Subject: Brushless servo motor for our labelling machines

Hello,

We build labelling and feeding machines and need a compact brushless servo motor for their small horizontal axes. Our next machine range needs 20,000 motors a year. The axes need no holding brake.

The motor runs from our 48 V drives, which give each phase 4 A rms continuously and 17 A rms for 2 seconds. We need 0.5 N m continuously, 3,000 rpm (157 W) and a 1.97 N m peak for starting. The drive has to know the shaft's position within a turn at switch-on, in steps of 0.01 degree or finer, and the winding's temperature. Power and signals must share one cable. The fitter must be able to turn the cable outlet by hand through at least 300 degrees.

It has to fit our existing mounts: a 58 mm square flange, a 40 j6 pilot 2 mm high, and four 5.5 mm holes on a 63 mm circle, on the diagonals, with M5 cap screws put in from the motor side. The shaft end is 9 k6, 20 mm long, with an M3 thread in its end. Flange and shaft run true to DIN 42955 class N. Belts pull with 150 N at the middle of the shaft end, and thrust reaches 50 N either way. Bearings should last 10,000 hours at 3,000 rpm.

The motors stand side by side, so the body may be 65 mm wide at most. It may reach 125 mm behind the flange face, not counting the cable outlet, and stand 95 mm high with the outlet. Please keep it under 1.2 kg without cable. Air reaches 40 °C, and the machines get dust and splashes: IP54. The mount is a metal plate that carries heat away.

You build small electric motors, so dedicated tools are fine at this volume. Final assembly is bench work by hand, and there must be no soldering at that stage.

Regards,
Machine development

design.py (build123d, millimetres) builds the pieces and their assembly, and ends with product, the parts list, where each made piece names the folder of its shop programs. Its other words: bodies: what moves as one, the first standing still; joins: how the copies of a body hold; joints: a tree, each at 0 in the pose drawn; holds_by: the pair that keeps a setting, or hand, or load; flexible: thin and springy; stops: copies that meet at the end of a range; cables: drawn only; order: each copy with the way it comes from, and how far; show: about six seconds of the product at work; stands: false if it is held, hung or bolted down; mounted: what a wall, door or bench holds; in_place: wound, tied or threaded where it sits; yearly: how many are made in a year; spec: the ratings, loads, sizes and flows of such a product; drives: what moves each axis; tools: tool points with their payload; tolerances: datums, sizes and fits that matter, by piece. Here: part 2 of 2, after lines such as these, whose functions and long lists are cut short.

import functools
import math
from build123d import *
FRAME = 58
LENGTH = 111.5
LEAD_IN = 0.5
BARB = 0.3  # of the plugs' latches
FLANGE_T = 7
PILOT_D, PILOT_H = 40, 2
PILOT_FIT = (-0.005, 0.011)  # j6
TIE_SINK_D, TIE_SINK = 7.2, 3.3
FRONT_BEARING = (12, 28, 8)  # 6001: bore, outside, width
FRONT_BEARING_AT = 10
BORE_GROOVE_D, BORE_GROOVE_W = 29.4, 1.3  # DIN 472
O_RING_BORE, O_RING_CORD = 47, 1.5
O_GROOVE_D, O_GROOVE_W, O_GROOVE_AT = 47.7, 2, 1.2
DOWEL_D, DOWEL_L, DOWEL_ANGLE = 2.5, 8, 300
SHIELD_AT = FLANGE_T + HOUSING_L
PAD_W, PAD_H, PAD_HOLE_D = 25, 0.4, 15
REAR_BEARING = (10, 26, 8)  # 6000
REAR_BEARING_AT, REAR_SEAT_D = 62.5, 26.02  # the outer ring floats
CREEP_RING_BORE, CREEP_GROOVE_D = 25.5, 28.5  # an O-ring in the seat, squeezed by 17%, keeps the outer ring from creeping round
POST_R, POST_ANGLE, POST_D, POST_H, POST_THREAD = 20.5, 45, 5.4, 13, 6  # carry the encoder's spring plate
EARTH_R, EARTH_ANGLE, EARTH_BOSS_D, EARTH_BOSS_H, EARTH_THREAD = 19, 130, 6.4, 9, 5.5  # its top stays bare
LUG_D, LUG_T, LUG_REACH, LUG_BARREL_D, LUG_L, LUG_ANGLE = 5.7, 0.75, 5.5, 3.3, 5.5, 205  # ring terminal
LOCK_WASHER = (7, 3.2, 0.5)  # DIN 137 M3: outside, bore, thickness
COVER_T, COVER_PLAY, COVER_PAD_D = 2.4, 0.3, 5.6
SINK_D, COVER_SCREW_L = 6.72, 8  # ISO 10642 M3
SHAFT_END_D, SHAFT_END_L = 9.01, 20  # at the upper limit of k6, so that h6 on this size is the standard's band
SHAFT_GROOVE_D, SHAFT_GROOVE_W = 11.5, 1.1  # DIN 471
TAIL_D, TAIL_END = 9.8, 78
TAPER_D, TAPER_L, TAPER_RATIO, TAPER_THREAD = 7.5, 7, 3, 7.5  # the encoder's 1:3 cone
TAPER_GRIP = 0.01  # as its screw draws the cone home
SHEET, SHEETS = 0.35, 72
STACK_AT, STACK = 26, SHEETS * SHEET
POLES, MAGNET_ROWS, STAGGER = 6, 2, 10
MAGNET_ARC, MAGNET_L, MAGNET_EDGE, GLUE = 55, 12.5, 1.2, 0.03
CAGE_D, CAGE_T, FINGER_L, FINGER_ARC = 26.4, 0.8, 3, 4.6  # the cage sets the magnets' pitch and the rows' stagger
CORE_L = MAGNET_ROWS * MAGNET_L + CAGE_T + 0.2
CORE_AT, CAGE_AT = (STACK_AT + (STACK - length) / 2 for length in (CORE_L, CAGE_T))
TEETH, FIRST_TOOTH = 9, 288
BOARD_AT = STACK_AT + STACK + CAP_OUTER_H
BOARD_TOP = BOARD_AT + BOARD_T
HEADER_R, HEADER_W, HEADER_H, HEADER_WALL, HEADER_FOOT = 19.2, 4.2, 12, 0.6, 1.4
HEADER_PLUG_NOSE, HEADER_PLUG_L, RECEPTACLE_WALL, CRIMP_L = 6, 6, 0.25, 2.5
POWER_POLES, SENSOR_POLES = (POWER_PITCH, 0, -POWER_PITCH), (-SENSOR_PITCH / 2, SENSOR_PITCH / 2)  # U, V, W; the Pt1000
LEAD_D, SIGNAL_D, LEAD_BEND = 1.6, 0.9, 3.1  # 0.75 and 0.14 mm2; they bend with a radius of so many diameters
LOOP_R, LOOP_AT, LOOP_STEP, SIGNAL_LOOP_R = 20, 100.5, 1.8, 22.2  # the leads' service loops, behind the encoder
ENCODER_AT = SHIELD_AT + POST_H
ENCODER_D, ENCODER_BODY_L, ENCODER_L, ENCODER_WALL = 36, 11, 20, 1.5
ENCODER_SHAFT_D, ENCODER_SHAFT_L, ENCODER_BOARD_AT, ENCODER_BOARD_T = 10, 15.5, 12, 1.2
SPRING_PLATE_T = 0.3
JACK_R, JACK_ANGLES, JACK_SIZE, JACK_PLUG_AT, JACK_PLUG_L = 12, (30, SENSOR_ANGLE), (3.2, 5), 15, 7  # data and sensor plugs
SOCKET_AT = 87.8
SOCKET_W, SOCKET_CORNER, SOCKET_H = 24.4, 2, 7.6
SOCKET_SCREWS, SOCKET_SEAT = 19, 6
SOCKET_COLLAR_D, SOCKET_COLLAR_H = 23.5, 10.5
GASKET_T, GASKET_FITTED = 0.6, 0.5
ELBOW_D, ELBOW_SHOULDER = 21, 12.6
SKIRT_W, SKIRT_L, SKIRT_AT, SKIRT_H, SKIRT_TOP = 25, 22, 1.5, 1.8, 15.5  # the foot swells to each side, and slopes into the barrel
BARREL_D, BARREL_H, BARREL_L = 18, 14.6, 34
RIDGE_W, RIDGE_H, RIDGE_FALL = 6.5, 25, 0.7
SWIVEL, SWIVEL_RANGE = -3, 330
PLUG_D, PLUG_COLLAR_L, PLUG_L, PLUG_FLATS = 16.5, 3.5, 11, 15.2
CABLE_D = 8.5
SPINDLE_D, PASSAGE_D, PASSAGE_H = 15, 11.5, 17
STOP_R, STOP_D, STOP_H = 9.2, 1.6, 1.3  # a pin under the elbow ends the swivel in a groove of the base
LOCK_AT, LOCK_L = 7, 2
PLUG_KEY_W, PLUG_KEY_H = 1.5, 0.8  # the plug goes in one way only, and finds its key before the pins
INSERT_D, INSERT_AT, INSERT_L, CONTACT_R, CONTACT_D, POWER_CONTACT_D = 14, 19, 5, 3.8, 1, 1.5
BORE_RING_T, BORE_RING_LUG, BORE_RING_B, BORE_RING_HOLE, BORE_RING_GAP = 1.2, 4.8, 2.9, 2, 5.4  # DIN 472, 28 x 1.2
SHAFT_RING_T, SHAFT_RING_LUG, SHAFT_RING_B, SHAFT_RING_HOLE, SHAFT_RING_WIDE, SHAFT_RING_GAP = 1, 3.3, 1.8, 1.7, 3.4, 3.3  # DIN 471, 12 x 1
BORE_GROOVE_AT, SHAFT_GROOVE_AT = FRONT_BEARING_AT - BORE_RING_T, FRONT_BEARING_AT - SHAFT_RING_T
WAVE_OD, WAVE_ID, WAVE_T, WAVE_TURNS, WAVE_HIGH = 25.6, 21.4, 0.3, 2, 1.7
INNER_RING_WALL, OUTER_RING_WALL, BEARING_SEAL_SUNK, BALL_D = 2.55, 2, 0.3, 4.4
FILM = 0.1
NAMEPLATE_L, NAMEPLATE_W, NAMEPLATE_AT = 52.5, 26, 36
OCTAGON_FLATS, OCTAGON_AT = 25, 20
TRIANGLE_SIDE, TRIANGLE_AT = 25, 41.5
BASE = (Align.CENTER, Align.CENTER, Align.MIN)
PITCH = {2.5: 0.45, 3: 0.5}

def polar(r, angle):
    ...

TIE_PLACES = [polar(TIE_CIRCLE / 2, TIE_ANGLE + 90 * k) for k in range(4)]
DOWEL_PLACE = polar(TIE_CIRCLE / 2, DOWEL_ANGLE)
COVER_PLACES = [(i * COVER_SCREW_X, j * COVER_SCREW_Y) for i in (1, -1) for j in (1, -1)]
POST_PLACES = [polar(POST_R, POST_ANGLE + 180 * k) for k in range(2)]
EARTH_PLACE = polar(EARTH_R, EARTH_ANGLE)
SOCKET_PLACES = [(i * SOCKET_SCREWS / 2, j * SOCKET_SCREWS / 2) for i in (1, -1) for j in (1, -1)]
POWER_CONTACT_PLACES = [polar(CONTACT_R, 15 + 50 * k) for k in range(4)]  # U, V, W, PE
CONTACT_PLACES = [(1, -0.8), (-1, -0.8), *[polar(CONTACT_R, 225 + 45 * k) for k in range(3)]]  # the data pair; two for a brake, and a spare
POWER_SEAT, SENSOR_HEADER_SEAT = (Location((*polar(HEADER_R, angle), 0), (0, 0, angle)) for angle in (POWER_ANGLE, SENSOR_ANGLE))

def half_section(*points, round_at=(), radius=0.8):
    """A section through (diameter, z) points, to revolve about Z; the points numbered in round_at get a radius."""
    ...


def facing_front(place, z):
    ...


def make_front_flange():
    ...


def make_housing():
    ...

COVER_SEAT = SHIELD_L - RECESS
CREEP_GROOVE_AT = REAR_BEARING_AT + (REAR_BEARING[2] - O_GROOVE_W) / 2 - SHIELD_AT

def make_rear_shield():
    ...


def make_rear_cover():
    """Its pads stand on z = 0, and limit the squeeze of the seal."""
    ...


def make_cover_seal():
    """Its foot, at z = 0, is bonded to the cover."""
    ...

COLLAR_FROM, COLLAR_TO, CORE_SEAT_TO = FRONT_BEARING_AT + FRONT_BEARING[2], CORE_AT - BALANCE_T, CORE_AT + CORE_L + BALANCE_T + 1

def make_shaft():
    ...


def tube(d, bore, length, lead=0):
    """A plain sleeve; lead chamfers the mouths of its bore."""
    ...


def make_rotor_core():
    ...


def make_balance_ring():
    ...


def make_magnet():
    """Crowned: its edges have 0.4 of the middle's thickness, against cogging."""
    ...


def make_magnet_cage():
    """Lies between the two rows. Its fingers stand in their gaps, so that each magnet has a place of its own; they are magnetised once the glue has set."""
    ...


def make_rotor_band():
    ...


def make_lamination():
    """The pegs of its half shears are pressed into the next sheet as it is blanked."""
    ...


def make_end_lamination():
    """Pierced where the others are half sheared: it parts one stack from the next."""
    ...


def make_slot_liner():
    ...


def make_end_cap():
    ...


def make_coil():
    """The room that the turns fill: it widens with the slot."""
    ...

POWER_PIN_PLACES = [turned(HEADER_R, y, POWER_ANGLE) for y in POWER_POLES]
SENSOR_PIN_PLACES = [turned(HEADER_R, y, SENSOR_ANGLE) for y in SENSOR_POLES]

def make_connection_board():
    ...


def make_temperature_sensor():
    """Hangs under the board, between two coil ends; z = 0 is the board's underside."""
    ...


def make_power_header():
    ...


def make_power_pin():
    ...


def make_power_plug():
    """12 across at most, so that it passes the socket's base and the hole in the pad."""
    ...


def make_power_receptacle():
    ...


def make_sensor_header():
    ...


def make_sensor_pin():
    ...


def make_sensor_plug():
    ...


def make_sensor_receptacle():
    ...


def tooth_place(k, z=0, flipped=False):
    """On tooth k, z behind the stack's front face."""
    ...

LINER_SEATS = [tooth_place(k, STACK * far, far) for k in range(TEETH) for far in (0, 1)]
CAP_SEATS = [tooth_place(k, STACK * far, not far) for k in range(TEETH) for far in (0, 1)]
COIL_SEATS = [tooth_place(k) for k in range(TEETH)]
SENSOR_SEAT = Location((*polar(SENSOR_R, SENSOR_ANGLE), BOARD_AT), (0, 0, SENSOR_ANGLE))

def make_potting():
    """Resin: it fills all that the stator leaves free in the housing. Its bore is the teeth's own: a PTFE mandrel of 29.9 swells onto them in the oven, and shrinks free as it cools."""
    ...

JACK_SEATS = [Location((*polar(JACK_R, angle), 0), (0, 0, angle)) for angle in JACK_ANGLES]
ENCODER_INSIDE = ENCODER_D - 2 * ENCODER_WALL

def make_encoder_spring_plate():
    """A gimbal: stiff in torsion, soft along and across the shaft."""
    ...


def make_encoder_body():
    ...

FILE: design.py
def make_encoder_shaft():
    """With its cone and code disc."""
    mouth, cone_d = TAIL_END - ENCODER_AT, TAPER_D + TAPER_GRIP
    with BuildPart() as shaft:
        revolve(half_section((3.2, mouth - TAPER_L + 0.6), (cone_d - (TAPER_L - 0.6) / TAPER_RATIO, mouth - TAPER_L + 0.6), (cone_d, mouth), (cone_d, mouth + 0.7), (13, mouth + 0.7), (13, SPRING_PLATE_T - 0.1),
                             (ENCODER_SHAFT_D, SPRING_PLATE_T - 0.1), (ENCODER_SHAFT_D, 9.1), (14, 9.1), (14, 10), (29, 10), (29, 10.8), (ENCODER_SHAFT_D, 10.8),
                             (ENCODER_SHAFT_D, ENCODER_SHAFT_L), (3.2, ENCODER_SHAFT_L)), Axis.Z)
    return shaft.part


def make_encoder_board():
    """With its two chips and two keyed sockets."""
    top = ENCODER_BOARD_AT + ENCODER_BOARD_T
    with BuildPart() as board:
        with Locations((0, 0, ENCODER_BOARD_AT)):
            Cylinder(ENCODER_INSIDE / 2, ENCODER_BOARD_T, align=BASE)
        Hole(ENCODER_SHAFT_D / 2 + 1)
        with Locations((-5, 10, top), (-10, -5, top)):
            Box(6, 6, 1, align=BASE)
        with Locations(*[seat * Pos(0, 0, top) for seat in JACK_SEATS]):
            Box(JACK_SIZE[0] + 2, JACK_SIZE[1] + 1.6, ENCODER_L - top, align=BASE)
        with Locations(*[seat * Pos(0, 0, JACK_PLUG_AT) for seat in JACK_SEATS]):
            add(jack_plug_outside(), mode=Mode.SUBTRACT)
    return board.part


def jack_plug_outside():
    with BuildPart(mode=Mode.PRIVATE) as plug:
        with BuildSketch():
            Rectangle(*JACK_SIZE)
            with Locations((JACK_SIZE[0] / 2, 0)):
                Rectangle(0.8, 1.2)  # key
        extrude(amount=JACK_PLUG_L)
        with BuildSketch(Plane.XZ):  # latch
            Polygon((-JACK_SIZE[0] / 2, 1.5), (-JACK_SIZE[0] / 2, 3.3), (-JACK_SIZE[0] / 2 - BARB, 3), align=None)
        extrude(amount=1, both=True)
    return plug.part


def make_encoder_plug():
    with BuildPart() as plug:
        add(jack_plug_outside())
        with Locations(*[(0, y, JACK_PLUG_L) for y in SENSOR_POLES]):
            Hole(SIGNAL_D / 2 + 0.1, 3)
    return plug.part


def make_encoder_cap():
    roof = ENCODER_L - ENCODER_WALL
    with BuildPart() as cap:
        revolve(half_section((ENCODER_INSIDE, ENCODER_BODY_L), (ENCODER_D, ENCODER_BODY_L), (ENCODER_D, ENCODER_L - 0.8), (ENCODER_D - 1.6, ENCODER_L), (7, ENCODER_L), (7, roof), (ENCODER_INSIDE, roof)), Axis.Z)
        with Locations(*[seat * Pos(0, 0, roof) for seat in JACK_SEATS]):
            Box(JACK_SIZE[0] + 2.2, JACK_SIZE[1] + 1.8, ENCODER_WALL, align=BASE, mode=Mode.SUBTRACT)
    return cap.part


def make_earth_terminal():
    """A ring terminal with its barrel bent up."""
    with BuildPart() as lug:
        with BuildSketch():
            Circle(LUG_D / 2)
            Rectangle(LUG_REACH, LUG_BARREL_D - 0.6, align=(Align.MIN, Align.CENTER))
            Circle(1.6, mode=Mode.SUBTRACT)
        extrude(amount=LUG_T)
        with Locations((LUG_REACH, 0)):
            Cylinder(LUG_BARREL_D / 2, LUG_L, align=BASE)
        with Locations((LUG_REACH, 0, LUG_L)):
            Hole(LUG_BARREL_D / 2 - LUG_T, LUG_L - LUG_T)
    return lug.part


# ---------------------------------------------------------------- socket and plug

def barrel_plane(y):
    """Across the barrel at y, with its origin on the barrel's axis and its Z along it."""
    return Plane(origin=(0, y, BARREL_H), x_dir=(-1, 0, 0), z_dir=(0, 1, 0))


def make_socket_base():
    with BuildPart() as base:
        with BuildSketch():
            RectangleRounded(SOCKET_W, SOCKET_W, SOCKET_CORNER)
        extrude(amount=SOCKET_H)
        chamfer(base.edges().group_by(Axis.Z)[-1], LEAD_IN)
        Cylinder(SOCKET_COLLAR_D / 2, SOCKET_COLLAR_H, align=BASE)
        chamfer(base.edges().group_by(Axis.Z)[-1], LEAD_IN)
        with BuildSketch(Plane.XY.offset(SOCKET_SEAT)):
            with Locations(*[(x + math.copysign(2.5, x), y + math.copysign(2.5, y)) for x, y in SOCKET_PLACES]):
                RectangleRounded(10, 10, 2.5)
        extrude(amount=SOCKET_COLLAR_H, mode=Mode.SUBTRACT)
        with Locations(*SOCKET_PLACES):
            Hole(1.35)
        Hole(SPINDLE_D / 2)
        with BuildSketch(Plane.XY.offset(SOCKET_COLLAR_H)):
            SlotArc(Edge.make_circle(STOP_R, start_angle=-90 - SWIVEL_RANGE / 2, end_angle=-90 + SWIVEL_RANGE / 2), STOP_D + 0.05)
        extrude(amount=-STOP_H - 0.2, mode=Mode.SUBTRACT)
    return base.part


def make_socket_elbow():
    foot, r = SOCKET_COLLAR_H, BARREL_D / 2
    with BuildPart() as elbow:
        # The hood: the barrel's roof carried down to the round foot
        with BuildSketch(barrel_plane(-ELBOW_D / 2 - 1)):
            with BuildLine():
                eave = polar(r + 0.05, 32)
                Polyline((-eave[0], eave[1]), (-ELBOW_D / 2 - 0.3, ELBOW_SHOULDER - BARREL_H), (-ELBOW_D / 2 - 0.3, foot - BARREL_H), (ELBOW_D / 2 + 0.3, foot - BARREL_H), (ELBOW_D / 2 + 0.3, ELBOW_SHOULDER - BARREL_H), eave)
                ThreePointArc(eave, (0, r + 0.05), (-eave[0], eave[1]))
            make_face()
            with Locations((0, RIDGE_H - BARREL_H - 1.5)):
                Trapezoid(RIDGE_W + 1.6, 3, 75)
        extrude(amount=ELBOW_D + 2)
        Cylinder(ELBOW_D / 2, 2 * RIDGE_H, align=BASE, mode=Mode.INTERSECT)
        with BuildSketch(barrel_plane(0)):
            Circle(r)
        extrude(amount=BARREL_L)
        chamfer(elbow.edges().group_by(Axis.Y)[-1], 0.8)
        # The ridge sinks into the barrel toward its mouth
        for y, top in ((0, RIDGE_H), (BARREL_L - 3, RIDGE_H - RIDGE_FALL), (BARREL_L - 1, BARREL_H + r - 0.8)):
            with BuildSketch(barrel_plane(y)):
                with Locations((0, top - BARREL_H - 1.5)):
                    Trapezoid(RIDGE_W + 1.6, 3, 75)
        loft(ruled=True)
        for z, width, length in ((foot, SKIRT_W, SKIRT_L), (foot + SKIRT_H, SKIRT_W, SKIRT_L), (SKIRT_TOP, BARREL_D - 1, BARREL_D)):
            with BuildSketch(Plane.XY.offset(z)):
                with Locations((0, SKIRT_AT)):
                    Ellipse(width / 2, length / 2)
        loft(ruled=True)
        # Underside relieved to swing over the base and its screws
        revolve(half_section((0, 0), (38, 0), (38, BARREL_H - r - 0.2), (32.4, SOCKET_SEAT + 3), (SOCKET_COLLAR_D + 1, foot), (0, foot)), Axis.Z, mode=Mode.SUBTRACT)
        with Locations((0, 0, 1)):
            Cylinder(SPINDLE_D / 2 - 0.05, foot - 1, align=BASE)
        with Locations((0, -STOP_R, foot - STOP_H)):
            Cylinder(STOP_D / 2, STOP_H, align=BASE)
        # Screw head on the ridge
        with Locations((0, -6, RIDGE_H)):
            Cylinder(2.2, 0.8)
            Cylinder(1.2, 1.2, mode=Mode.SUBTRACT)
        # The leads' way
        Cylinder(PASSAGE_D / 2 + 0.5, PASSAGE_H + 3.5, align=BASE, mode=Mode.SUBTRACT)
        for y, height, d in ((0, PASSAGE_H, PASSAGE_D), (INSERT_AT - 6, PASSAGE_H, PASSAGE_D), (INSERT_AT, BARREL_H, INSERT_D - 1.5)):
            with BuildSketch(barrel_plane(y)):
                with Locations((0, height - BARREL_H)):
                    Circle(d / 2)
        loft(ruled=True, mode=Mode.SUBTRACT)
        with BuildSketch(barrel_plane(INSERT_AT)):
            Circle(INSERT_D / 2)
        extrude(amount=BARREL_L, mode=Mode.SUBTRACT)
        with BuildSketch(barrel_plane(BARREL_L - LOCK_AT - LOCK_L)):  # groove for the plug's quick lock
            Circle(INSERT_D / 2 + BARB + 0.1)
        extrude(amount=LOCK_L, mode=Mode.SUBTRACT)
        with BuildSketch(barrel_plane(INSERT_AT + INSERT_L)):
            with Locations((0, INSERT_D / 2)):
                Rectangle(PLUG_KEY_W, 2 * PLUG_KEY_H)
        extrude(amount=BARREL_L - INSERT_AT - INSERT_L - 1)
    return elbow.part


def make_socket_gasket():
    with BuildPart() as gasket:
        with BuildSketch():
            RectangleRounded(SOCKET_W, SOCKET_W, SOCKET_CORNER)
            Circle(PAD_HOLE_D / 2 + 0.5, mode=Mode.SUBTRACT)
            with Locations(*SOCKET_PLACES):
                Circle(1.35, mode=Mode.SUBTRACT)
        extrude(amount=GASKET_T)
    return gasket.part


def contact_carrier(d, length):
    with BuildPart() as carrier:
        Cylinder(d / 2, length, align=BASE)
        with Locations(*CONTACT_PLACES):
            Hole(CONTACT_D / 2)
        with Locations(*POWER_CONTACT_PLACES):
            Hole(POWER_CONTACT_D / 2)
    return carrier.part


def make_socket_insert():
    return contact_carrier(INSERT_D, INSERT_L)


def make_plug_insert():
    length = BARREL_L - INSERT_AT - INSERT_L - 0.2
    with BuildPart() as insert:
        add(contact_carrier(INSERT_D - 2, length))
        revolve(half_section((INSERT_D - 3, 0), (INSERT_D, 0), (INSERT_D, length - 2), (INSERT_D - 3, length - 2)), Axis.Z, mode=Mode.SUBTRACT)  # room for the fingers to give
    return insert.part


def contact(d, lead_d):
    """A pin with its crimp barrel behind the insert."""
    mouth, barrel = lead_d + 0.1, lead_d + 0.7
    with BuildPart() as pin:
        revolve(half_section((0, -0.5), (mouth, -0.5), (mouth, -3), (barrel, -3), (barrel, 0), (d, 0), (d, 2 * INSERT_L), (d / 2, 2 * INSERT_L + LEAD_IN), (0, 2 * INSERT_L + LEAD_IN)), Axis.Z)
    return pin.part


def make_socket_contact():
    return contact(CONTACT_D, SIGNAL_D)


def make_power_contact():
    return contact(POWER_CONTACT_D, LEAD_D)


def make_plug_shell():
    """Z runs along the cable from the barrel's mouth."""
    nose, sleeve = INSERT_AT + INSERT_L - BARREL_L + 0.2, INSERT_D - 0.06
    with BuildPart() as shell:
        with BuildSketch(Plane.XY.offset(PLUG_COLLAR_L + 0.6)):
            RegularPolygon(PLUG_FLATS / 2, 6, major_radius=False)
            Circle(PLUG_D / 2, mode=Mode.INTERSECT)
        extrude(amount=PLUG_L - PLUG_COLLAR_L - 0.6)
        revolve(half_section((PLUG_D + 1, PLUG_L - 1.6), (PLUG_D + 1, PLUG_L), (PLUG_D - 2.2, PLUG_L)), Axis.Z, mode=Mode.SUBTRACT)
        revolve(half_section((0, nose), (sleeve - 1, nose), (sleeve, nose + LEAD_IN), (sleeve, -LOCK_AT - LOCK_L), (INSERT_D + 2 * BARB, -LOCK_AT - BARB),
                             (INSERT_D + 2 * BARB, -LOCK_AT), (sleeve, -LOCK_AT), (sleeve, 0), (PLUG_D, 0), (PLUG_D, PLUG_COLLAR_L),
                             (PLUG_D - 2.5, PLUG_COLLAR_L), (PLUG_D - 2.5, PLUG_COLLAR_L + 1), (0, PLUG_COLLAR_L + 1)), Axis.Z)
        revolve(half_section((0, nose), (INSERT_D - 2, nose), (INSERT_D - 2, 0), (CABLE_D + 0.1, 2), (CABLE_D + 0.1, PLUG_L), (0, PLUG_L)), Axis.Z, mode=Mode.SUBTRACT)
        with BuildSketch(Plane.XY.offset(nose)):  # slits make spring fingers of the lock; the upper one is the keyway
            with PolarLocations(INSERT_D / 2, 8):
                Rectangle(3, 0.6)
            with Locations((0, INSERT_D / 2)):
                Rectangle(PLUG_KEY_W + 0.2, 3)
        extrude(amount=-nose - 0.8, mode=Mode.SUBTRACT)
    return shell.part


# ---------------------------------------------------------------- labels

def make_nameplate():
    with BuildPart() as label:
        with BuildSketch():
            RectangleRounded(NAMEPLATE_L, NAMEPLATE_W, 1.5)
        extrude(amount=FILM)
    return label.part


def make_impact_label():
    with BuildPart() as label:
        with BuildSketch() as outline:
            RegularPolygon(OCTAGON_FLATS / 2, 8, major_radius=False, rotation=22.5)
            fillet(outline.vertices(), 1)
        extrude(amount=FILM)
    return label.part


def make_heat_label():
    with BuildPart() as label:
        with BuildSketch() as outline:
            RegularPolygon((TRIANGLE_SIDE + 2) / math.sqrt(3), 3, rotation=90)
            fillet(outline.vertices(), 1.2)
        extrude(amount=FILM)
    return label.part


# ---------------------------------------------------------------- standard parts

def screw(d, length, head, key, socket_depth, shank_from=0):
    """head: (diameter, z) points from the shank to the top."""
    top = head[-1][1]
    with BuildPart() as body:
        revolve(half_section((0, -length), (0.76 * d, -length), (d, 0.12 * d - length), (d, shank_from), *head, (0, top)), Axis.Z)
        with BuildSketch(Plane.XY.offset(top)):
            RegularPolygon(key / 2, 6, major_radius=False)
        extrude(amount=-socket_depth, mode=Mode.SUBTRACT)
    return body.part


def cap_screw(d, length):
    """ISO 4762."""
    head_d = {2.5: 4.5, 3: 5.5}[d]
    return screw(d, length, [(head_d, 0), (head_d, 0.9 * d), (0.91 * head_d, d)], d - 0.5, 0.55 * d)


def make_tie_screw():
    return cap_screw(3, 70)


def make_encoder_screw():
    return cap_screw(3, 30)


def make_plate_screw():
    return cap_screw(2.5, 5)


def make_socket_screw():
    return cap_screw(2.5, 10)


def make_earth_screw():
    """ISO 7380."""
    return screw(3, 6, [(5.7, 0), (5.7, 0.25), (5.2, 0.66), (4, 1.3), (2.6, 1.65)], 2, 1.1)


def make_earth_washer():
    """A wave washer, drawn pressed flat."""
    return tube(*LOCK_WASHER)


def make_cover_screw():
    """ISO 10642 in outline. It stands inside the cover's seal, so it is a sealing screw; the ring under its head is not drawn"""
    return screw(3, COVER_SCREW_L, [(SINK_D, 0)], 2, 1.3, -(SINK_D - 3) / 2)


def make_dowel():
    with BuildPart() as dowel:
        Cylinder(DOWEL_D / 2, DOWEL_L, align=BASE)
        chamfer(dowel.edges().filter_by(GeomType.CIRCLE), 0.2)
    return dowel.part


def o_ring(bore):
    with BuildPart() as ring:
        Torus((bore + O_RING_CORD) / 2, O_RING_CORD / 2)
    return ring.part


def make_o_ring():
    return o_ring(O_RING_BORE)


def make_creep_ring():
    return o_ring(CREEP_RING_BORE)


def ball_track(bore, outside, width):
    with BuildPart(mode=Mode.PRIVATE) as track:
        with Locations((0, 0, width / 2)):
            Torus((bore + outside) / 4, BALL_D / 2)
    return track.part


def inner_ring(bore, outside, width):
    with BuildPart() as ring:
        Cylinder(bore / 2 + INNER_RING_WALL, width, align=BASE)
        Hole(bore / 2)
        add(ball_track(bore, outside, width), mode=Mode.SUBTRACT)
    return ring.part


def outer_ring(bore, outside, width):
    """With its two sunk seals and its row of balls, which runs in the inner ring's raceway."""
    lip, land, sunk = bore + 2 * INNER_RING_WALL + 0.1, outside - 2 * OUTER_RING_WALL, BEARING_SEAL_SUNK
    with BuildPart() as ring:
        revolve(half_section((lip, sunk), (land, sunk), (land, 0), (outside, 0), (outside, width), (land, width), (land, width - sunk), (lip, width - sunk)), Axis.Z)
        add(ball_track(bore, outside, width))
    return ring.part


def make_front_inner_ring():
    return inner_ring(*FRONT_BEARING)


def make_front_outer_ring():
    return outer_ring(*FRONT_BEARING)


def make_rear_inner_ring():
    return inner_ring(*REAR_BEARING)


def make_rear_outer_ring():
    return outer_ring(*REAR_BEARING)


def make_bore_circlip():
    outer = BORE_GROOVE_D / 2
    reach, across = outer - BORE_RING_LUG + BORE_RING_HOLE, BORE_RING_GAP / 2 + BORE_RING_HOLE  # of a plier hole
    turn = math.asin(across / reach)
    with BuildPart() as ring:
        with BuildSketch() as flat:
            Circle(outer + BORE_RING_B)
            with Locations((0, -0.2 * BORE_RING_B)):
                Circle(outer - 0.8 * BORE_RING_B, mode=Mode.SUBTRACT)  # the ring thins toward its lugs
            with Locations(Location((0, 0, 0), (0, 0, math.degrees(turn)))):
                with Locations((-BORE_RING_GAP / 4, -outer)):
                    Rectangle(2 * BORE_RING_HOLE + BORE_RING_GAP / 2, 2 * BORE_RING_LUG)
            mirror(about=Plane.YZ)
            Circle(outer, mode=Mode.INTERSECT)
            Rectangle(BORE_RING_GAP, 2 * outer, align=(Align.CENTER, Align.MAX), mode=Mode.SUBTRACT)
            fillet(flat.vertices(), 0.2 * BORE_RING_B)
            with Locations(*[(side * across, -reach * math.cos(turn)) for side in (-1, 1)]):
                Circle(BORE_RING_HOLE / 2, mode=Mode.SUBTRACT)
        extrude(amount=BORE_RING_T)
    return ring.part


def make_shaft_circlip():
    inner, across = SHAFT_GROOVE_D / 2, (SHAFT_RING_GAP + SHAFT_RING_WIDE) / 2
    with BuildPart() as ring:
        with BuildSketch() as flat:
            with Locations((0, 0.2 * SHAFT_RING_B)):
                Circle(inner + 0.8 * SHAFT_RING_B)  # the ring thins toward its lugs
            with Locations((-across, -0.6 * inner), (across, -0.6 * inner)):
                Rectangle(SHAFT_RING_WIDE, inner + SHAFT_RING_LUG, align=(Align.CENTER, Align.MAX))
            Circle(inner + SHAFT_RING_LUG, mode=Mode.INTERSECT)
            Circle(inner, mode=Mode.SUBTRACT)
            Rectangle(SHAFT_RING_GAP, inner + 2 * SHAFT_RING_LUG, align=(Align.CENTER, Align.MAX), mode=Mode.SUBTRACT)
            fillet(flat.vertices(), 0.15 * SHAFT_RING_B)
            down = math.sqrt((inner + SHAFT_RING_LUG - SHAFT_RING_HOLE) ** 2 - across**2)
            with Locations((-across, -down), (across, -down)):
                Circle(SHAFT_RING_HOLE / 2, mode=Mode.SUBTRACT)
        extrude(amount=SHAFT_RING_T)
    return ring.part


def make_wave_washer():
    """Its nested turns are drawn as one"""
    wave = (WAVE_HIGH - WAVE_TURNS * WAVE_T) / 2
    rims = [Edge.make_spline([(*polar(d / 2, a), wave + wave * math.cos(math.radians(3 * a))) for a in range(0, 360, 10)], periodic=True) for d in (WAVE_ID, WAVE_OD)]
    with BuildPart() as washer:
        extrude(Face.make_surface_from_curves(*rims), amount=WAVE_TURNS * WAVE_T, dir=(0, 0, 1))
    return washer.part


# ---------------------------------------------------------------- assembly

MOTOR = Plane(origin=(0, 0, FRAME / 2), x_dir=(-1, 0, 0), z_dir=(0, 1, 0)).location
SOCKET = Location((0, SOCKET_AT, FRAME + PAD_H + GASKET_FITTED))
ELBOW = SOCKET * Rot(0, 0, SWIVEL)
LUG_SEAT = Location((*EARTH_PLACE, SHIELD_AT + EARTH_BOSS_H), (0, 0, LUG_ANGLE))


def at(z, angle=0, place=(0, 0)):
    return MOTOR * Location((*place, z), (0, 0, angle))


def in_barrel(y, place=(0, 0)):
    return ELBOW * barrel_plane(y).location * Pos(*place)


if __name__ == "__main__":
    lamination, end_lamination, magnet, balance_ring = make_lamination(), make_end_lamination(), make_magnet(), make_balance_ring()
    tie_screw, plate_screw, socket_screw, cover_screw = make_tie_screw(), make_plate_screw(), make_socket_screw(), make_cover_screw()
    dowel, spigot_ring, encoder_plug, socket_contact, power_contact = make_dowel(), make_o_ring(), make_encoder_plug(), make_socket_contact(), make_power_contact()
    power_pin, power_receptacle, sensor_pin, sensor_receptacle = make_power_pin(), make_power_receptacle(), make_sensor_pin(), make_sensor_receptacle()
    groove_middle = O_GROOVE_AT + O_GROOVE_W / 2
    assembly = Compound(children=[
        at(FLANGE_T) * make_housing(),  # Housing-1
        at(0) * make_front_flange(),  # Front flange-1
        at(SHIELD_AT) * make_rear_shield(),  # Rear shield-1
        at(SHIELD_AT + COVER_SEAT) * make_rear_cover(),  # Rear cover-1
        MOTOR * facing_front((0, 0), LENGTH - COVER_T) * make_cover_seal(),  # Cover seal-1
        *[at(LENGTH, place=p) * cover_screw for p in COVER_PLACES],  # Cover screw
        *[MOTOR * facing_front(p, TIE_SINK) * tie_screw for p in TIE_PLACES],  # Tie screw
        *[at(z - DOWEL_L / 2, place=DOWEL_PLACE) * dowel for z in (FLANGE_T, SHIELD_AT)],  # Dowel
        *[at(z) * spigot_ring for z in (FLANGE_T + groove_middle, SHIELD_AT - groove_middle)],  # O-ring
        at(SHIELD_AT + CREEP_GROOVE_AT + O_GROOVE_W / 2) * make_creep_ring(),  # Creep ring-1
        *[MOTOR * tooth_place(k, n * SHEET) * lamination for k in range(TEETH) for n in range(SHEETS - 1)],  # Lamination
        *[MOTOR * tooth_place(k, STACK - SHEET) * end_lamination for k in range(TEETH)],  # End lamination
        *[MOTOR * seat * make_slot_liner() for seat in LINER_SEATS],  # Slot liner
        *[MOTOR * seat * make_end_cap() for seat in CAP_SEATS],  # End cap
        *[MOTOR * seat * make_coil() for seat in COIL_SEATS],  # Coil
        at(BOARD_AT) * make_connection_board(),  # Connection board-1
        MOTOR * SENSOR_SEAT * make_temperature_sensor(),  # Temperature sensor-1
        at(BOARD_TOP) * POWER_SEAT * make_power_header(),  # Power header-1
        *[at(BOARD_TOP, place=p) * power_pin for p in POWER_PIN_PLACES],  # Power pin
        at(BOARD_TOP + HEADER_H) * POWER_SEAT * make_power_plug(),  # Power plug-1
        *[at(BOARD_TOP + HEADER_H, place=p) * power_receptacle for p in POWER_PIN_PLACES],  # Power receptacle
        at(BOARD_TOP) * SENSOR_HEADER_SEAT * make_sensor_header(),  # Sensor header-1
        *[at(BOARD_TOP, place=p) * sensor_pin for p in SENSOR_PIN_PLACES],  # Sensor pin
        at(BOARD_TOP + HEADER_H) * SENSOR_HEADER_SEAT * make_sensor_plug(),  # Sensor plug-1
        *[at(BOARD_TOP + HEADER_H, place=p) * sensor_receptacle for p in SENSOR_PIN_PLACES],  # Sensor receptacle
        at(0) * make_potting(),  # Potting-1
        at(0) * make_shaft(),  # Shaft-1
        at(CORE_AT) * make_rotor_core(),  # Rotor core-1
        *[at(z) * balance_ring for z in (COLLAR_TO, CORE_AT + CORE_L)],  # Balance ring
        at(CAGE_AT) * make_magnet_cage(),  # Magnet cage-1
        *[at(z, 360 / POLES * k + STAGGER * row) * magnet for row, z in enumerate((CAGE_AT - MAGNET_L, CAGE_AT + CAGE_T)) for k in range(POLES)],  # Magnet
        at(COLLAR_TO) * make_rotor_band(),  # Rotor band-1
        at(FRONT_BEARING_AT) * make_front_inner_ring(),  # Front inner ring-1
        at(FRONT_BEARING_AT) * make_front_outer_ring(),  # Front outer ring-1
        at(BORE_GROOVE_AT, 180) * make_bore_circlip(),  # Bore circlip-1
        at(SHAFT_GROOVE_AT, 225) * make_shaft_circlip(),  # Shaft circlip-1
        at(REAR_BEARING_AT) * make_rear_inner_ring(),  # Rear inner ring-1
        at(REAR_BEARING_AT) * make_rear_outer_ring(),  # Rear outer ring-1
        at(REAR_BEARING_AT + REAR_BEARING[2]) * make_wave_washer(),  # Wave washer-1
        at(ENCODER_AT, POST_ANGLE) * make_encoder_spring_plate(),  # Encoder spring plate-1
        at(ENCODER_AT) * make_encoder_body(),  # Encoder body-1
        at(ENCODER_AT) * make_encoder_shaft(),  # Encoder shaft-1
        at(ENCODER_AT) * make_encoder_board(),  # Encoder board-1
        at(ENCODER_AT) * make_encoder_cap(),  # Encoder cap-1
        at(ENCODER_AT + ENCODER_SHAFT_L) * make_encoder_screw(),  # Encoder screw-1
        *[at(ENCODER_AT + SPRING_PLATE_T, place=p) * plate_screw for p in POST_PLACES],  # Plate screw
        *[at(ENCODER_AT + JACK_PLUG_AT) * seat * encoder_plug for seat in JACK_SEATS],  # Encoder plug
        MOTOR * LUG_SEAT * make_earth_terminal(),  # Earth terminal-1
        MOTOR * LUG_SEAT * Pos(0, 0, LUG_T) * make_earth_washer(),  # Earth washer-1
        MOTOR * LUG_SEAT * Pos(0, 0, LUG_T + LOCK_WASHER[2]) * make_earth_screw(),  # Earth screw-1
        SOCKET * Pos(0, 0, -GASKET_FITTED) * make_socket_gasket(),  # Socket gasket-1
        SOCKET * make_socket_base(),  # Socket base-1
        *[SOCKET * Pos(*p, SOCKET_SEAT) * socket_screw for p in SOCKET_PLACES],  # Socket screw
        ELBOW * make_socket_elbow(),  # Socket elbow-1
        in_barrel(INSERT_AT) * make_socket_insert(),  # Socket insert-1
        *[in_barrel(INSERT_AT, p) * socket_contact for p in CONTACT_PLACES],  # Socket contact
        *[in_barrel(INSERT_AT, p) * power_contact for p in POWER_CONTACT_PLACES],  # Power contact
        in_barrel(BARREL_L) * make_plug_shell(),  # Plug shell-1
        in_barrel(INSERT_AT + INSERT_L + 0.2) * make_plug_insert(),  # Plug insert-1
        Plane(origin=(FRAME / 2, NAMEPLATE_AT, FRAME / 2), x_dir=(0, 1, 0), z_dir=(1, 0, 0)).location * make_nameplate(),  # Nameplate-1
        Pos(0, OCTAGON_AT, FRAME) * make_impact_label(),  # Impact label-1
        Pos(0, TRIANGLE_AT, FRAME) * make_heat_label(),  # Heat label-1
    ])


# ---------------------------------------------------------------- product

def copies(name, count, first=1):
    return [f"{name}-{first + n}" for n in range(count)]


def waypoint(body, frame, point, heading):
    where = frame * Location(point)
    return [body, where.position, (where * Location(heading)).position - where.position]


def placed(frame, *points):
    return [(frame * Location(point)).position for point in points]


def lead(d, colour, *corners):
    """Runs straight from corner to corner and rounds each; what lies above the socket's pad turns with the elbow."""
    edges = FilletPolyline(*corners, radius=LEAD_BEND * d).edges()
    stations = [*[(edge, t) for edge in edges for t in ((0,) if edge.geom_type == GeomType.LINE else (0, 0.5))], (edges[-1], 1)]
    return {"d": d, "finish": f"{colour} plastic", "through": [["swivel" if (edge @ t).Z > SOCKET.position.Z else "frame", edge @ t, edge % t] for edge, t in stations]}


def up_to_contact(loop_r, loop_at, rise, place):
    """From a loop behind the encoder forward over it, up through the socket at rise, round the elbow and into a contact's crimp barrel."""
    x, y = place
    under = loop_r - FRAME / 2 - PAD_H - GASKET_FITTED
    return placed(ELBOW, (-x, loop_at - SOCKET_AT, under), (-x, rise, under), (-x, rise, BARREL_H + y), (-x, INSERT_AT - 0.6, BARREL_H + y))


def round_the_axis(r, z, *angles):
    return placed(MOTOR, *[(*polar(r, angle), z) for angle in angles])


def phase_lead(n, colour):
    """From the power plug back under the encoder, and behind it in a half circle along the wall."""
    z = LOOP_AT + (len(POWER_POLES) - n) * LOOP_STEP
    return lead(LEAD_D, colour, *placed(MOTOR * POWER_SEAT, (0, POWER_POLES[n], IN_HEADER_PLUG), (0, POWER_POLES[n], z)),
                *round_the_axis(LOOP_R, z, 240, 210, 180, 150, 120), *up_to_contact(LOOP_R, z, POWER_RISE, POWER_CONTACT_PLACES[n]))


def earth_lead():
    return lead(LEAD_D, "#9acd32", *placed(MOTOR * LUG_SEAT, (LUG_REACH, 0, LUG_T + 0.5), (LUG_REACH, 0, LOOP_AT - LUG_SEAT.position.Z)),
                *round_the_axis(LOOP_R + 1, LOOP_AT, 122), *up_to_contact(LOOP_R, LOOP_AT, POWER_RISE, POWER_CONTACT_PLACES[-1]))


def data_lead(n, colour):
    z = SIGNAL_LOOP_AT + n * (SIGNAL_D + 0.3)
    return lead(SIGNAL_D, colour, *placed(MOTOR * JACK_SEATS[0], (0, SENSOR_POLES[n], IN_JACK_PLUG), (0, SENSOR_POLES[n], z)),
                *round_the_axis(SIGNAL_LOOP_R, z, 42, 68), *up_to_contact(SIGNAL_LOOP_R, z, SIGNAL_RISE, CONTACT_PLACES[n]))


def sensor_lead(n, colour):
    y = SENSOR_POLES[n]
    return lead(SIGNAL_D, colour, *placed(MOTOR * SENSOR_HEADER_SEAT, (0, y, IN_HEADER_PLUG), (0, y, SIGNAL_LOOP_AT)), *placed(MOTOR * JACK_SEATS[1], (0, y, SIGNAL_LOOP_AT), (0, y, IN_JACK_PLUG)))


IN_HEADER_PLUG, IN_JACK_PLUG = BOARD_TOP + HEADER_H + HEADER_PLUG_L - CRIMP_L, ENCODER_AT + JACK_PLUG_AT + JACK_PLUG_L - 2.5
SIGNAL_LOOP_AT = IN_JACK_PLUG + 5.5
POWER_RISE, SIGNAL_RISE = -1, 2.5  # two rows in the socket's spindle
PAINT = "#383e42 paint"  # RAL 7016
ENCODER = "optical absolute encoder 36 mm, 18 bit, two-wire link, 7-12 V, tapered shaft"
SOCKET_UNIT = "angled swivel socket, keyed, 4 contacts 630 V 20 A and 5 for signals, IP65, with friction seal, end stops and crimped leads"
PLUG_UNIT = "quick-lock hybrid plug, keyed, 4 contacts 630 V 20 A and 5 for signals, IP65, with cord grip"
POWER_HEADER, POWER_PLUG = (f"keyed {kind}, 3 poles, 3.5 mm pitch, 20 A, 150 C" for kind in ("board header", "crimp plug"))
SENSOR_HEADER, SENSOR_PLUG = (f"keyed {kind}, 2 poles, 2 mm pitch, 2 A, 150 C" for kind in ("board header", "crimp plug"))
POWER_PINS, SENSOR_PINS = copies("Power pin", len(POWER_POLES)), copies("Sensor pin", len(SENSOR_POLES))
STACKS = [[*copies("Lamination", SHEETS - 1, k * (SHEETS - 1) + 1), f"End lamination-{k + 1}"] for k in range(TEETH)]
ELBOW_PARTS = ["Socket elbow-1", "Socket insert-1", *copies("Socket contact", len(CONTACT_PLACES)), *copies("Power contact", len(POWER_CONTACT_PLACES))]
SWIVEL_ENDS = [side * SWIVEL_RANGE / 2 - SWIVEL for side in (-1, 1)]
FRONT_BEARING_PARTS = ["Front inner ring-1", "Front outer ring-1"]
REAR_BEARING_PARTS = ["Rear inner ring-1", "Rear outer ring-1"]

TO_REAR, TO_FRONT, UP = [0, 1, 0], [0, -1, 0], [0, 0, 1]
BARREL_WAY = [*polar(1, 90 + SWIVEL), 0]


def outward(angle):
    x, z = polar(1, angle)
    return [-x, 0, z]


def stack_steps(k):
    """The stamping die does these, one a stroke: a stack leaves it as one part."""
    return [{"put": STACKS[k][:1]}, *[{"put": [sheet], "from": TO_REAR, "travel": 2} for sheet in STACKS[k][1:]]]


def tooth_steps(k):
    liners, caps = copies("Slot liner", 2, 2 * k + 1), copies("End cap", 2, 2 * k + 1)
    return [{"put": [f"@stack {k + 1}"]}, {"put": liners, "from": TO_REAR, "travel": STACK + 2}, {"put": caps[:1], "from": TO_FRONT, "travel": 5}, {"put": caps[1:], "from": TO_REAR, "travel": 5},
            {"put": [f"Coil-{k + 1}"], "in_place": "wound"}]


def tooth_joins(k):
    stack, liners, caps = STACKS[k], copies("Slot liner", 2, 2 * k + 1), copies("End cap", 2, 2 * k + 1)
    return [*[[a, b, "press"] for a, b in zip(stack, stack[1:])],
            *[[stack[n], STACKS[k - 1][n], "press"] for n in (0, -1)],
            *[[piece, "Potting-1", "glue"] for piece in (stack[0], stack[-1], *liners, *caps, f"Coil-{k + 1}")],
            [f"Coil-{k + 1}", "Connection board-1", "solder"]]


product = {
    "name": "Compact brushless servo motor, 58 mm flange",
    "yearly": 20000,
    "pieces": {
        "Housing": {"folder": "housing", "material": "aluminium 6063-T6", "finish": PAINT, "inside": "aluminium"},
        "Front flange": {"folder": "front_flange", "material": "aluminium A380", "finish": "aluminium"},  # its outer edge is painted with the housing
        "Rear shield": {"folder": "rear_shield", "material": "aluminium A380", "finish": PAINT},
        "Rear cover": {"folder": "rear_cover", "material": "aluminium A380", "finish": PAINT},
        "Cover seal": {"folder": "cover_seal", "material": "rubber FKM", "finish": "black rubber"},
        "Lamination": {"folder": "lamination", "material": "electrical steel M270-35A", "finish": "steel"},
        "End lamination": {"folder": "end_lamination", "material": "electrical steel M270-35A", "finish": "steel"},
        "Slot liner": {"folder": "slot_liner", "material": "PET", "finish": "white plastic"},  # a class F laminate on polyester film
        "End cap": {"folder": "end_cap", "material": "PBT-GF30 V0", "finish": "#e6dfc8 plastic"},
        "Magnet cage": {"folder": "magnet_cage", "material": "PBT-GF30 V0", "finish": "#e6dfc8 plastic"},
        "Connection board": {"folder": "connection_board", "material": "FR4", "finish": "green"},
        "Shaft": {"folder": "shaft", "material": "steel C45", "finish": "bright steel"},
        "Rotor core": {"folder": "rotor_core", "material": "free-cutting steel 11SMnPb30", "finish": "steel"},
        "Balance ring": {"folder": "balance_ring", "material": "aluminium 5052-H32", "finish": "aluminium"},
        "Nameplate": {"folder": "nameplate", "material": "PET", "finish": "#d4d4d6 plastic"},
        "Impact label": {"folder": "impact_label", "material": "PET", "finish": "#f7eeec plastic"},
        "Heat label": {"folder": "heat_label", "material": "PET", "finish": "#f4d000 plastic"},
        "Coil": {"bought": "enamelled copper winding wire 0.6 mm, grade 2, class H, 2.9 m for 37 turns", "material": "copper", "finish": "copper", "grams": 7.3},
        "Potting": {"bought": "epoxy potting resin, filled, class F", "material": "epoxy", "finish": "#8a5a24 plastic", "grams": 23},
        "Temperature sensor": {"bought": "Pt1000 temperature sensor, leaded", "material": "ceramic", "finish": "blue plastic", "grams": 0.1},
        "Magnet": {"bought": "NdFeB N45SH arc magnet 12 x 12.5 x 2.8", "material": "neodymium", "finish": "nickel", "grams": 2.6},
        "Rotor band": {"bought": "glass-fibre banding tape, epoxy prepreg", "material": "glass fibre", "finish": "#d8cf9a plastic", "grams": 1.3},
        "Front inner ring": {"bought": "BEARING 6001"},  # both bearings are 2RS C3, greased for life
        "Front outer ring": {"bought": "BEARING 6001", "finish": "black rubber"},
        "Rear inner ring": {"bought": "BEARING 6000"},
        "Rear outer ring": {"bought": "BEARING 6000", "finish": "steel", "inside": "black rubber"},
        "Bore circlip": {"bought": "bore circlip DIN 472 28 x 1.2, groove 29.4 x 1.3", "material": "spring steel", "finish": "steel", "grams": 1.8, "flexible": True},
        "Shaft circlip": {"bought": "shaft circlip DIN 471 12 x 1, groove 11.5 x 1.1", "material": "spring steel", "finish": "blackened spring steel", "grams": 0.5, "flexible": True},
        "Wave washer": {"bought": "nested wave spring washer for bearing 6000, two turns of 25.6 x 21.4 x 0.3, 17-7 PH, 80 N", "material": "stainless spring steel", "finish": "bright steel", "grams": 0.8, "flexible": True},
        "O-ring": {"bought": "ORING 47x1.5", "material": "rubber FKM"},
        "Creep ring": {"bought": "ORING 25.5x1.5", "material": "rubber FKM"},
        "Dowel": {"bought": "ISO2338 2.5x8"},
        # All screws but the earth screw carry a patch of thread-locker, which is not drawn
        "Tie screw": {"bought": "ISO4762 M3x70", "finish": "zinc steel"},  # class 10.9, 0.9 N m
        "Encoder screw": {"bought": "ISO4762 M3x30"},
        "Plate screw": {"bought": "ISO4762 M2.5x5"},
        "Socket screw": {"bought": "ISO4762 M2.5x10", "finish": PAINT},
        "Cover screw": {"bought": "countersunk socket sealing screw M3 x 8 with an FKM O-ring under its head, IP67", "material": "stainless steel", "finish": "bright steel", "grams": 0.6,
                        "threads": [{"male": True, "d": 3, "pitch": PITCH[3], "from": [0, 0, (3 - SINK_D) / 2], "to": [0, 0, -COVER_SCREW_L]}]},
        "Earth screw": {"bought": "ISO7380 M3x6"},
        "Earth washer": {"bought": "DIN137 M3"},
        "Earth terminal": {"bought": "crimp ring terminal M3, bent 90 degrees, 0.5-1.5 mm2", "material": "copper, tinned", "finish": "tin", "grams": 0.4},
        "Encoder spring plate": {"bought": ENCODER, "material": "stainless spring steel 301", "finish": "bright steel", "grams": 1.3},
        "Encoder body": {"bought": ENCODER, "material": "aluminium", "finish": "aluminium", "grams": 42},
        "Encoder shaft": {"bought": ENCODER, "material": "stainless steel", "finish": "bright steel", "grams": 13},
        "Encoder board": {"bought": ENCODER, "material": "glass-epoxy board", "finish": "green", "grams": 5},
        "Encoder cap": {"bought": ENCODER, "material": "PBT", "finish": "black plastic", "grams": 4},
        "Encoder plug": {"bought": "keyed crimp plug, 2 poles, 2 mm pitch, 2 A", "material": "PA6", "finish": "white plastic", "grams": 0.2},
        "Power header": {"bought": POWER_HEADER, "material": "PPS", "finish": "black plastic", "grams": 0.5},
        "Power pin": {"bought": POWER_HEADER, "material": "brass", "finish": "tin", "grams": 0.12},
        "Power plug": {"bought": POWER_PLUG, "material": "PPS", "finish": "black plastic", "grams": 0.5},
        "Power receptacle": {"bought": POWER_PLUG, "material": "phosphor bronze", "finish": "tin", "grams": 0.2},
        "Sensor header": {"bought": SENSOR_HEADER, "material": "PPS", "finish": "black plastic", "grams": 0.3},
        "Sensor pin": {"bought": SENSOR_HEADER, "material": "brass", "finish": "tin", "grams": 0.03},
        "Sensor plug": {"bought": SENSOR_PLUG, "material": "PPS", "finish": "black plastic", "grams": 0.3},
        "Sensor receptacle": {"bought": SENSOR_PLUG, "material": "phosphor bronze", "finish": "tin", "grams": 0.1},
        "Socket gasket": {"bought": "flat flange gasket 24.4 x 24.4 x 0.6, FKM", "material": "rubber FKM", "finish": "black rubber", "grams": 0.4},
        "Socket base": {"bought": SOCKET_UNIT, "material": "zinc", "finish": "#2c3033 paint", "grams": 23},
        "Socket elbow": {"bought": SOCKET_UNIT, "material": "zinc", "finish": PAINT, "grams": 36},
        "Socket insert": {"bought": SOCKET_UNIT, "material": "PBT", "finish": "orange plastic", "grams": 1},
        "Socket contact": {"bought": SOCKET_UNIT, "material": "brass", "finish": "gold", "grams": 0.1},
        "Power contact": {"bought": SOCKET_UNIT, "material": "brass", "finish": "gold", "grams": 0.2},
        "Plug shell": {"bought": PLUG_UNIT, "material": "brass", "finish": "nickel", "grams": 15},
        "Plug insert": {"bought": PLUG_UNIT, "material": "PBT", "finish": "orange plastic", "grams": 2},
    },
    "bodies": {
        "frame": ["Housing-1"],
        "rotor": ["Shaft-1", "Rotor core-1", *copies("Balance ring", 2), "Magnet cage-1", *copies("Magnet", POLES * MAGNET_ROWS), "Rotor band-1",
                  "Front inner ring-1", "Rear inner ring-1", "Shaft circlip-1", "Encoder shaft-1", "Encoder screw-1"],
        "swivel": [*ELBOW_PARTS, "Plug shell-1", "Plug insert-1"],
    },
    "joins": [
        *[join for k in range(TEETH) for join in tooth_joins(k)],
        ["End lamination-1", "Housing-1", "press"],
        *[[piece, "Potting-1", "glue"] for piece in ("Housing-1", "Connection board-1")],
        *[[piece, "Connection board-1", "solder"] for piece in ("Temperature sensor-1", *POWER_PINS, *SENSOR_PINS)],
        *[[piece, "Shaft-1", "press"] for piece in ("Rotor core-1", *copies("Balance ring", 2), "Front inner ring-1", "Rear inner ring-1")],
        *[[piece, "Rotor core-1", "glue"] for piece in ("Magnet cage-1", *copies("Magnet", POLES * MAGNET_ROWS))],
        *[["Rotor band-1", ring, "glue"] for ring in copies("Balance ring", 2)],  # its resin also bonds to the magnets' crowns
        ["Front outer ring-1", "Front flange-1", "glue"],
        ["Bore circlip-1", "Front flange-1", "snap"],
        ["Shaft circlip-1", "Shaft-1", "snap"],
        ["Cover seal-1", "Rear cover-1", "glue"],
        ["Power plug-1", "Power header-1", "snap"],
        ["Sensor plug-1", "Sensor header-1", "snap"],
        ["Dowel-1", "Front flange-1", "press"],
        ["Dowel-2", "Rear shield-1", "press"],
        *[[plug, "Encoder board-1", "snap"] for plug in copies("Encoder plug", 2)],
        ["Encoder cap-1", "Encoder body-1", "press"],  # as sold
        ["Encoder shaft-1", "Shaft-1", "press"],  # a cone that the central screw draws tight
        ["Plug shell-1", "Socket elbow-1", "snap"],  # the quick lock's release is not drawn
        *[[label, "Housing-1", "glue"] for label in ("Nameplate-1", "Impact label-1", "Heat label-1")],
    ],
    "joints": [
        {"name": "shaft", "type": "hinge", "on": "frame", "moves": "rotor", "at": [0, FRONT_BEARING_AT + FRONT_BEARING[2] / 2, FRAME / 2], "axis": TO_FRONT},
        {"name": "swivel", "type": "hinge", "on": "frame", "moves": "swivel", "at": (SOCKET * Pos(0, 0, SOCKET_H)).position, "axis": UP,
         "range": SWIVEL_ENDS, "holds_by": ["Socket base-1", "Socket elbow-1"]},
    ],
    "stops": [{"joint": "swivel", "at": end, "between": ["Socket elbow-1", "Socket base-1"]} for end in SWIVEL_ENDS],
    # At 4 A the copper loses 33 W and stands at 100 C (40 C air, 1.8 K/W on the rated plate). 17 A for 2 s take it on to 151 C at most, within class F; 48 V hold that peak to 1300 rpm.
    "drives": [{"joint": "shaft", "by": ["Coil-1", "Magnet-1"], "rated": 0.5, "peak": 1.97, "speed": 18000, "brake": False}],
    "tools": [{"on": "Shaft-1", "at": [0, -SHAFT_END_L / 2, FRAME / 2], "payload_kg": 15}],
    # Supply, all from the servo drive through the orange cable. It limits the current, allows the peak for 2 s, and guards each phase by an I2t model, as the Pt1000 follows only slow
    # heating. Its safe torque-off cuts the phases.
    #   U, V, W   48 V, 4 A, 17 A peak   20 A contacts; three 0.75 mm2 leads from the socket to the 20 A power plug; on the connection board three coils in series each, in star
    #   PE                               0.75 mm2 lead from the socket to the ring terminal on the rear shield
    #   data pair 7-12 V, 0.15 A         from the socket to the encoder's upper plug; it carries supply and position
    #   Pt1000    under 1 mA             from the sensor plug to the encoder's lower plug
    #   The two brake contacts and the spare stay free.
    # No lead is potted or tied: each of the socket's six lies loose in a loop, which gives 10 mm or more where the swivel's ends take 5, and the twist runs out along it.
    "cables": [
        *[phase_lead(n, colour) for n, colour in enumerate(("black", "brown", "grey"))],
        earth_lead(),
        *[data_lead(n, colour) for n, colour in enumerate(("white", "blue"))],
        *[sensor_lead(n, colour) for n, colour in enumerate(("red", "yellow"))],
        {"d": CABLE_D, "finish": "#f0601e plastic", "through": [waypoint("swivel", ELBOW, *p) for p in (
            ((0, BARREL_L + 2, BARREL_H), (0, 1, 0)), ((0, BARREL_L + PLUG_L + 3, BARREL_H), (0, 1, 0)), ((3, 80, BARREL_H), (0.18, 1, -0.06)), ((17, 120, BARREL_H - 5), (0.45, 1, -0.2)))]},
    ],
    "order": [
        *[{"group": f"stack {k + 1}", "steps": stack_steps(k)} for k in range(TEETH)],
        *[{"group": f"tooth {k + 1}", "steps": tooth_steps(k)} for k in range(TEETH)],
        {"group": "board", "steps": [
            {"put": ["Connection board-1"]}, {"put": ["Temperature sensor-1"], "from": TO_FRONT, "travel": 6},
            {"put": ["Power header-1", *POWER_PINS], "from": TO_REAR, "travel": 6}, {"put": ["Sensor header-1", *SENSOR_PINS], "from": TO_REAR, "travel": 6}]},
        # The teeth are pressed into each other's dovetails round a mandrel. The same mandrel then carries the stator by its bore into the hot housing
        {"group": "stator", "steps": [
            {"put": ["@tooth 1"]}, *[{"put": [f"@tooth {k + 1}"], "from": TO_REAR, "travel": 45} for k in range(1, TEETH)], {"put": ["@board"], "from": TO_REAR, "travel": 10}]},
        {"group": "rotor", "steps": [
            {"put": ["Shaft-1"]}, *[{"put": [piece], "from": TO_REAR, "travel": 60} for piece in ("Balance ring-1", "Rotor core-1", "Magnet cage-1", "Balance ring-2")],
            *[{"put": [f"Magnet-{row * POLES + k + 1}"], "from": outward(360 / POLES * k + STAGGER * row), "travel": 8} for row in range(MAGNET_ROWS) for k in range(POLES)],
            {"put": ["Rotor band-1"], "in_place": "wound"}, {"put": REAR_BEARING_PARTS, "from": TO_REAR, "travel": 20}]},
        {"group": "front end", "steps": [
            {"put": ["Front flange-1"]}, {"put": FRONT_BEARING_PARTS, "from": TO_FRONT, "travel": 25}, {"put": ["Bore circlip-1"], "from": TO_FRONT, "travel": 15},
            {"put": ["Dowel-1"], "from": TO_REAR, "travel": 10}, {"put": ["O-ring-1"], "from": TO_REAR, "travel": 15},
            {"put": ["@rotor"], "from": TO_REAR, "travel": 45}, {"put": ["Shaft circlip-1"], "from": TO_FRONT, "travel": 35}]},
        {"group": "earth screw", "steps": [{"put": ["Earth screw-1"]}, {"put": ["Earth washer-1"], "from": TO_FRONT, "travel": 8}]},
        {"group": "rear end", "steps": [
            {"put": ["Rear shield-1"]}, {"put": ["Dowel-2"], "from": TO_FRONT, "travel": 10}, {"put": ["O-ring-2"], "from": TO_FRONT, "travel": 8},
            {"put": ["Wave washer-1"], "from": TO_FRONT, "travel": 12}, {"put": ["Creep ring-1"], "from": TO_FRONT, "travel": 8}]},
        {"group": "cover", "steps": [{"put": ["Rear cover-1"]}, {"put": ["Cover seal-1"], "from": TO_FRONT, "travel": 5}]},
        {"put": ["Housing-1"]},
        {"put": ["@stator"], "from": TO_FRONT, "travel": 70},
        {"put": ["Potting-1"], "in_place": "poured"},
        {"put": ["@front end"], "from": TO_FRONT, "travel": 80},
        {"put": ["@rear end"], "from": TO_REAR, "travel": 20},
        {"put": copies("Tie screw", 4), "from": TO_FRONT, "travel": 80},
        {"put": ["Socket gasket-1"], "from": UP, "travel": 10},
        # The socket comes as one unit with its leads on; their plugs and the ring terminal are passed down through the pad into the empty chamber.
        {"put": ["Socket base-1"], "from": UP, "travel": 15},
        {"put": copies("Socket screw", 4), "from": UP, "travel": 20},
        {"put": ELBOW_PARTS, "from": UP, "travel": 15},
        {"put": ["Earth terminal-1"], "from": TO_REAR, "travel": 40},
        {"put": ["@earth screw"], "from": TO_REAR, "travel": 45},
        {"put": ["Power plug-1", *copies("Power receptacle", len(POWER_POLES))], "from": TO_REAR, "travel": 50},
        {"put": ["Sensor plug-1", *copies("Sensor receptacle", len(SENSOR_POLES))], "from": TO_REAR, "travel": 50},
        {"put": ["Encoder spring plate-1", "Encoder body-1", "Encoder shaft-1", "Encoder board-1", "Encoder cap-1"], "from": TO_REAR, "travel": 45},
        {"put": ["Encoder screw-1"], "from": TO_REAR, "travel": 50},
        {"put": copies("Plate screw", 2), "from": TO_REAR, "travel": 40},
        {"put": copies("Encoder plug", 2), "from": TO_REAR, "travel": 20},
        {"put": ["@cover"], "from": TO_REAR, "travel": 10},
        {"put": copies("Cover screw", 4), "from": TO_REAR, "travel": 15},
        {"put": ["Impact label-1", "Heat label-1"], "from": UP, "travel": 10},
        {"put": ["Nameplate-1"], "from": [1, 0, 0], "travel": 10},
        {"put": ["Plug shell-1", "Plug insert-1"], "from": BARREL_WAY, "travel": 15},
    ],
    "show": [
        {"move": {"swivel": 90}, "seconds": 1}, {"move": {"swivel": -90}, "seconds": 1.2}, {"move": {"swivel": 0}, "seconds": 0.8},
        {"move": {"shaft": 90}, "seconds": 0.4}, {"move": {"shaft": -90}, "seconds": 0.6}, {"move": {"shaft": 1440}, "seconds": 2.5, "steady": True},
    ],
    "tolerances": {
        "Shaft": {"features": [{"at": [0, 0, -SHAFT_END_L / 4], "d": SHAFT_END_D, "size": "h6"}]},
        "Front flange": {"features": [{"at": [0, 0, -PILOT_H / 2], "d": PILOT_D, "size": list(PILOT_FIT)}]},
    },
    "stands": False,
    "mounted": ["Front flange-1"],
    "spec": {
        "grams": 1000, "volts": 48, "watts": 157, "ip": 54,
        "mates": [["Front flange-1", "PCD 63"], ["Shaft-1", "M3"]],
        "loads": [{"on": "Shaft-1", "newtons": 150, "way": [0, 0, -1], "at": [0, -SHAFT_END_L / 2, FRAME / 2]}, {"on": "Shaft-1", "newtons": 50, "way": TO_REAR}, {"joint": "shaft", "newton_metres": 1.97}],
    },
}
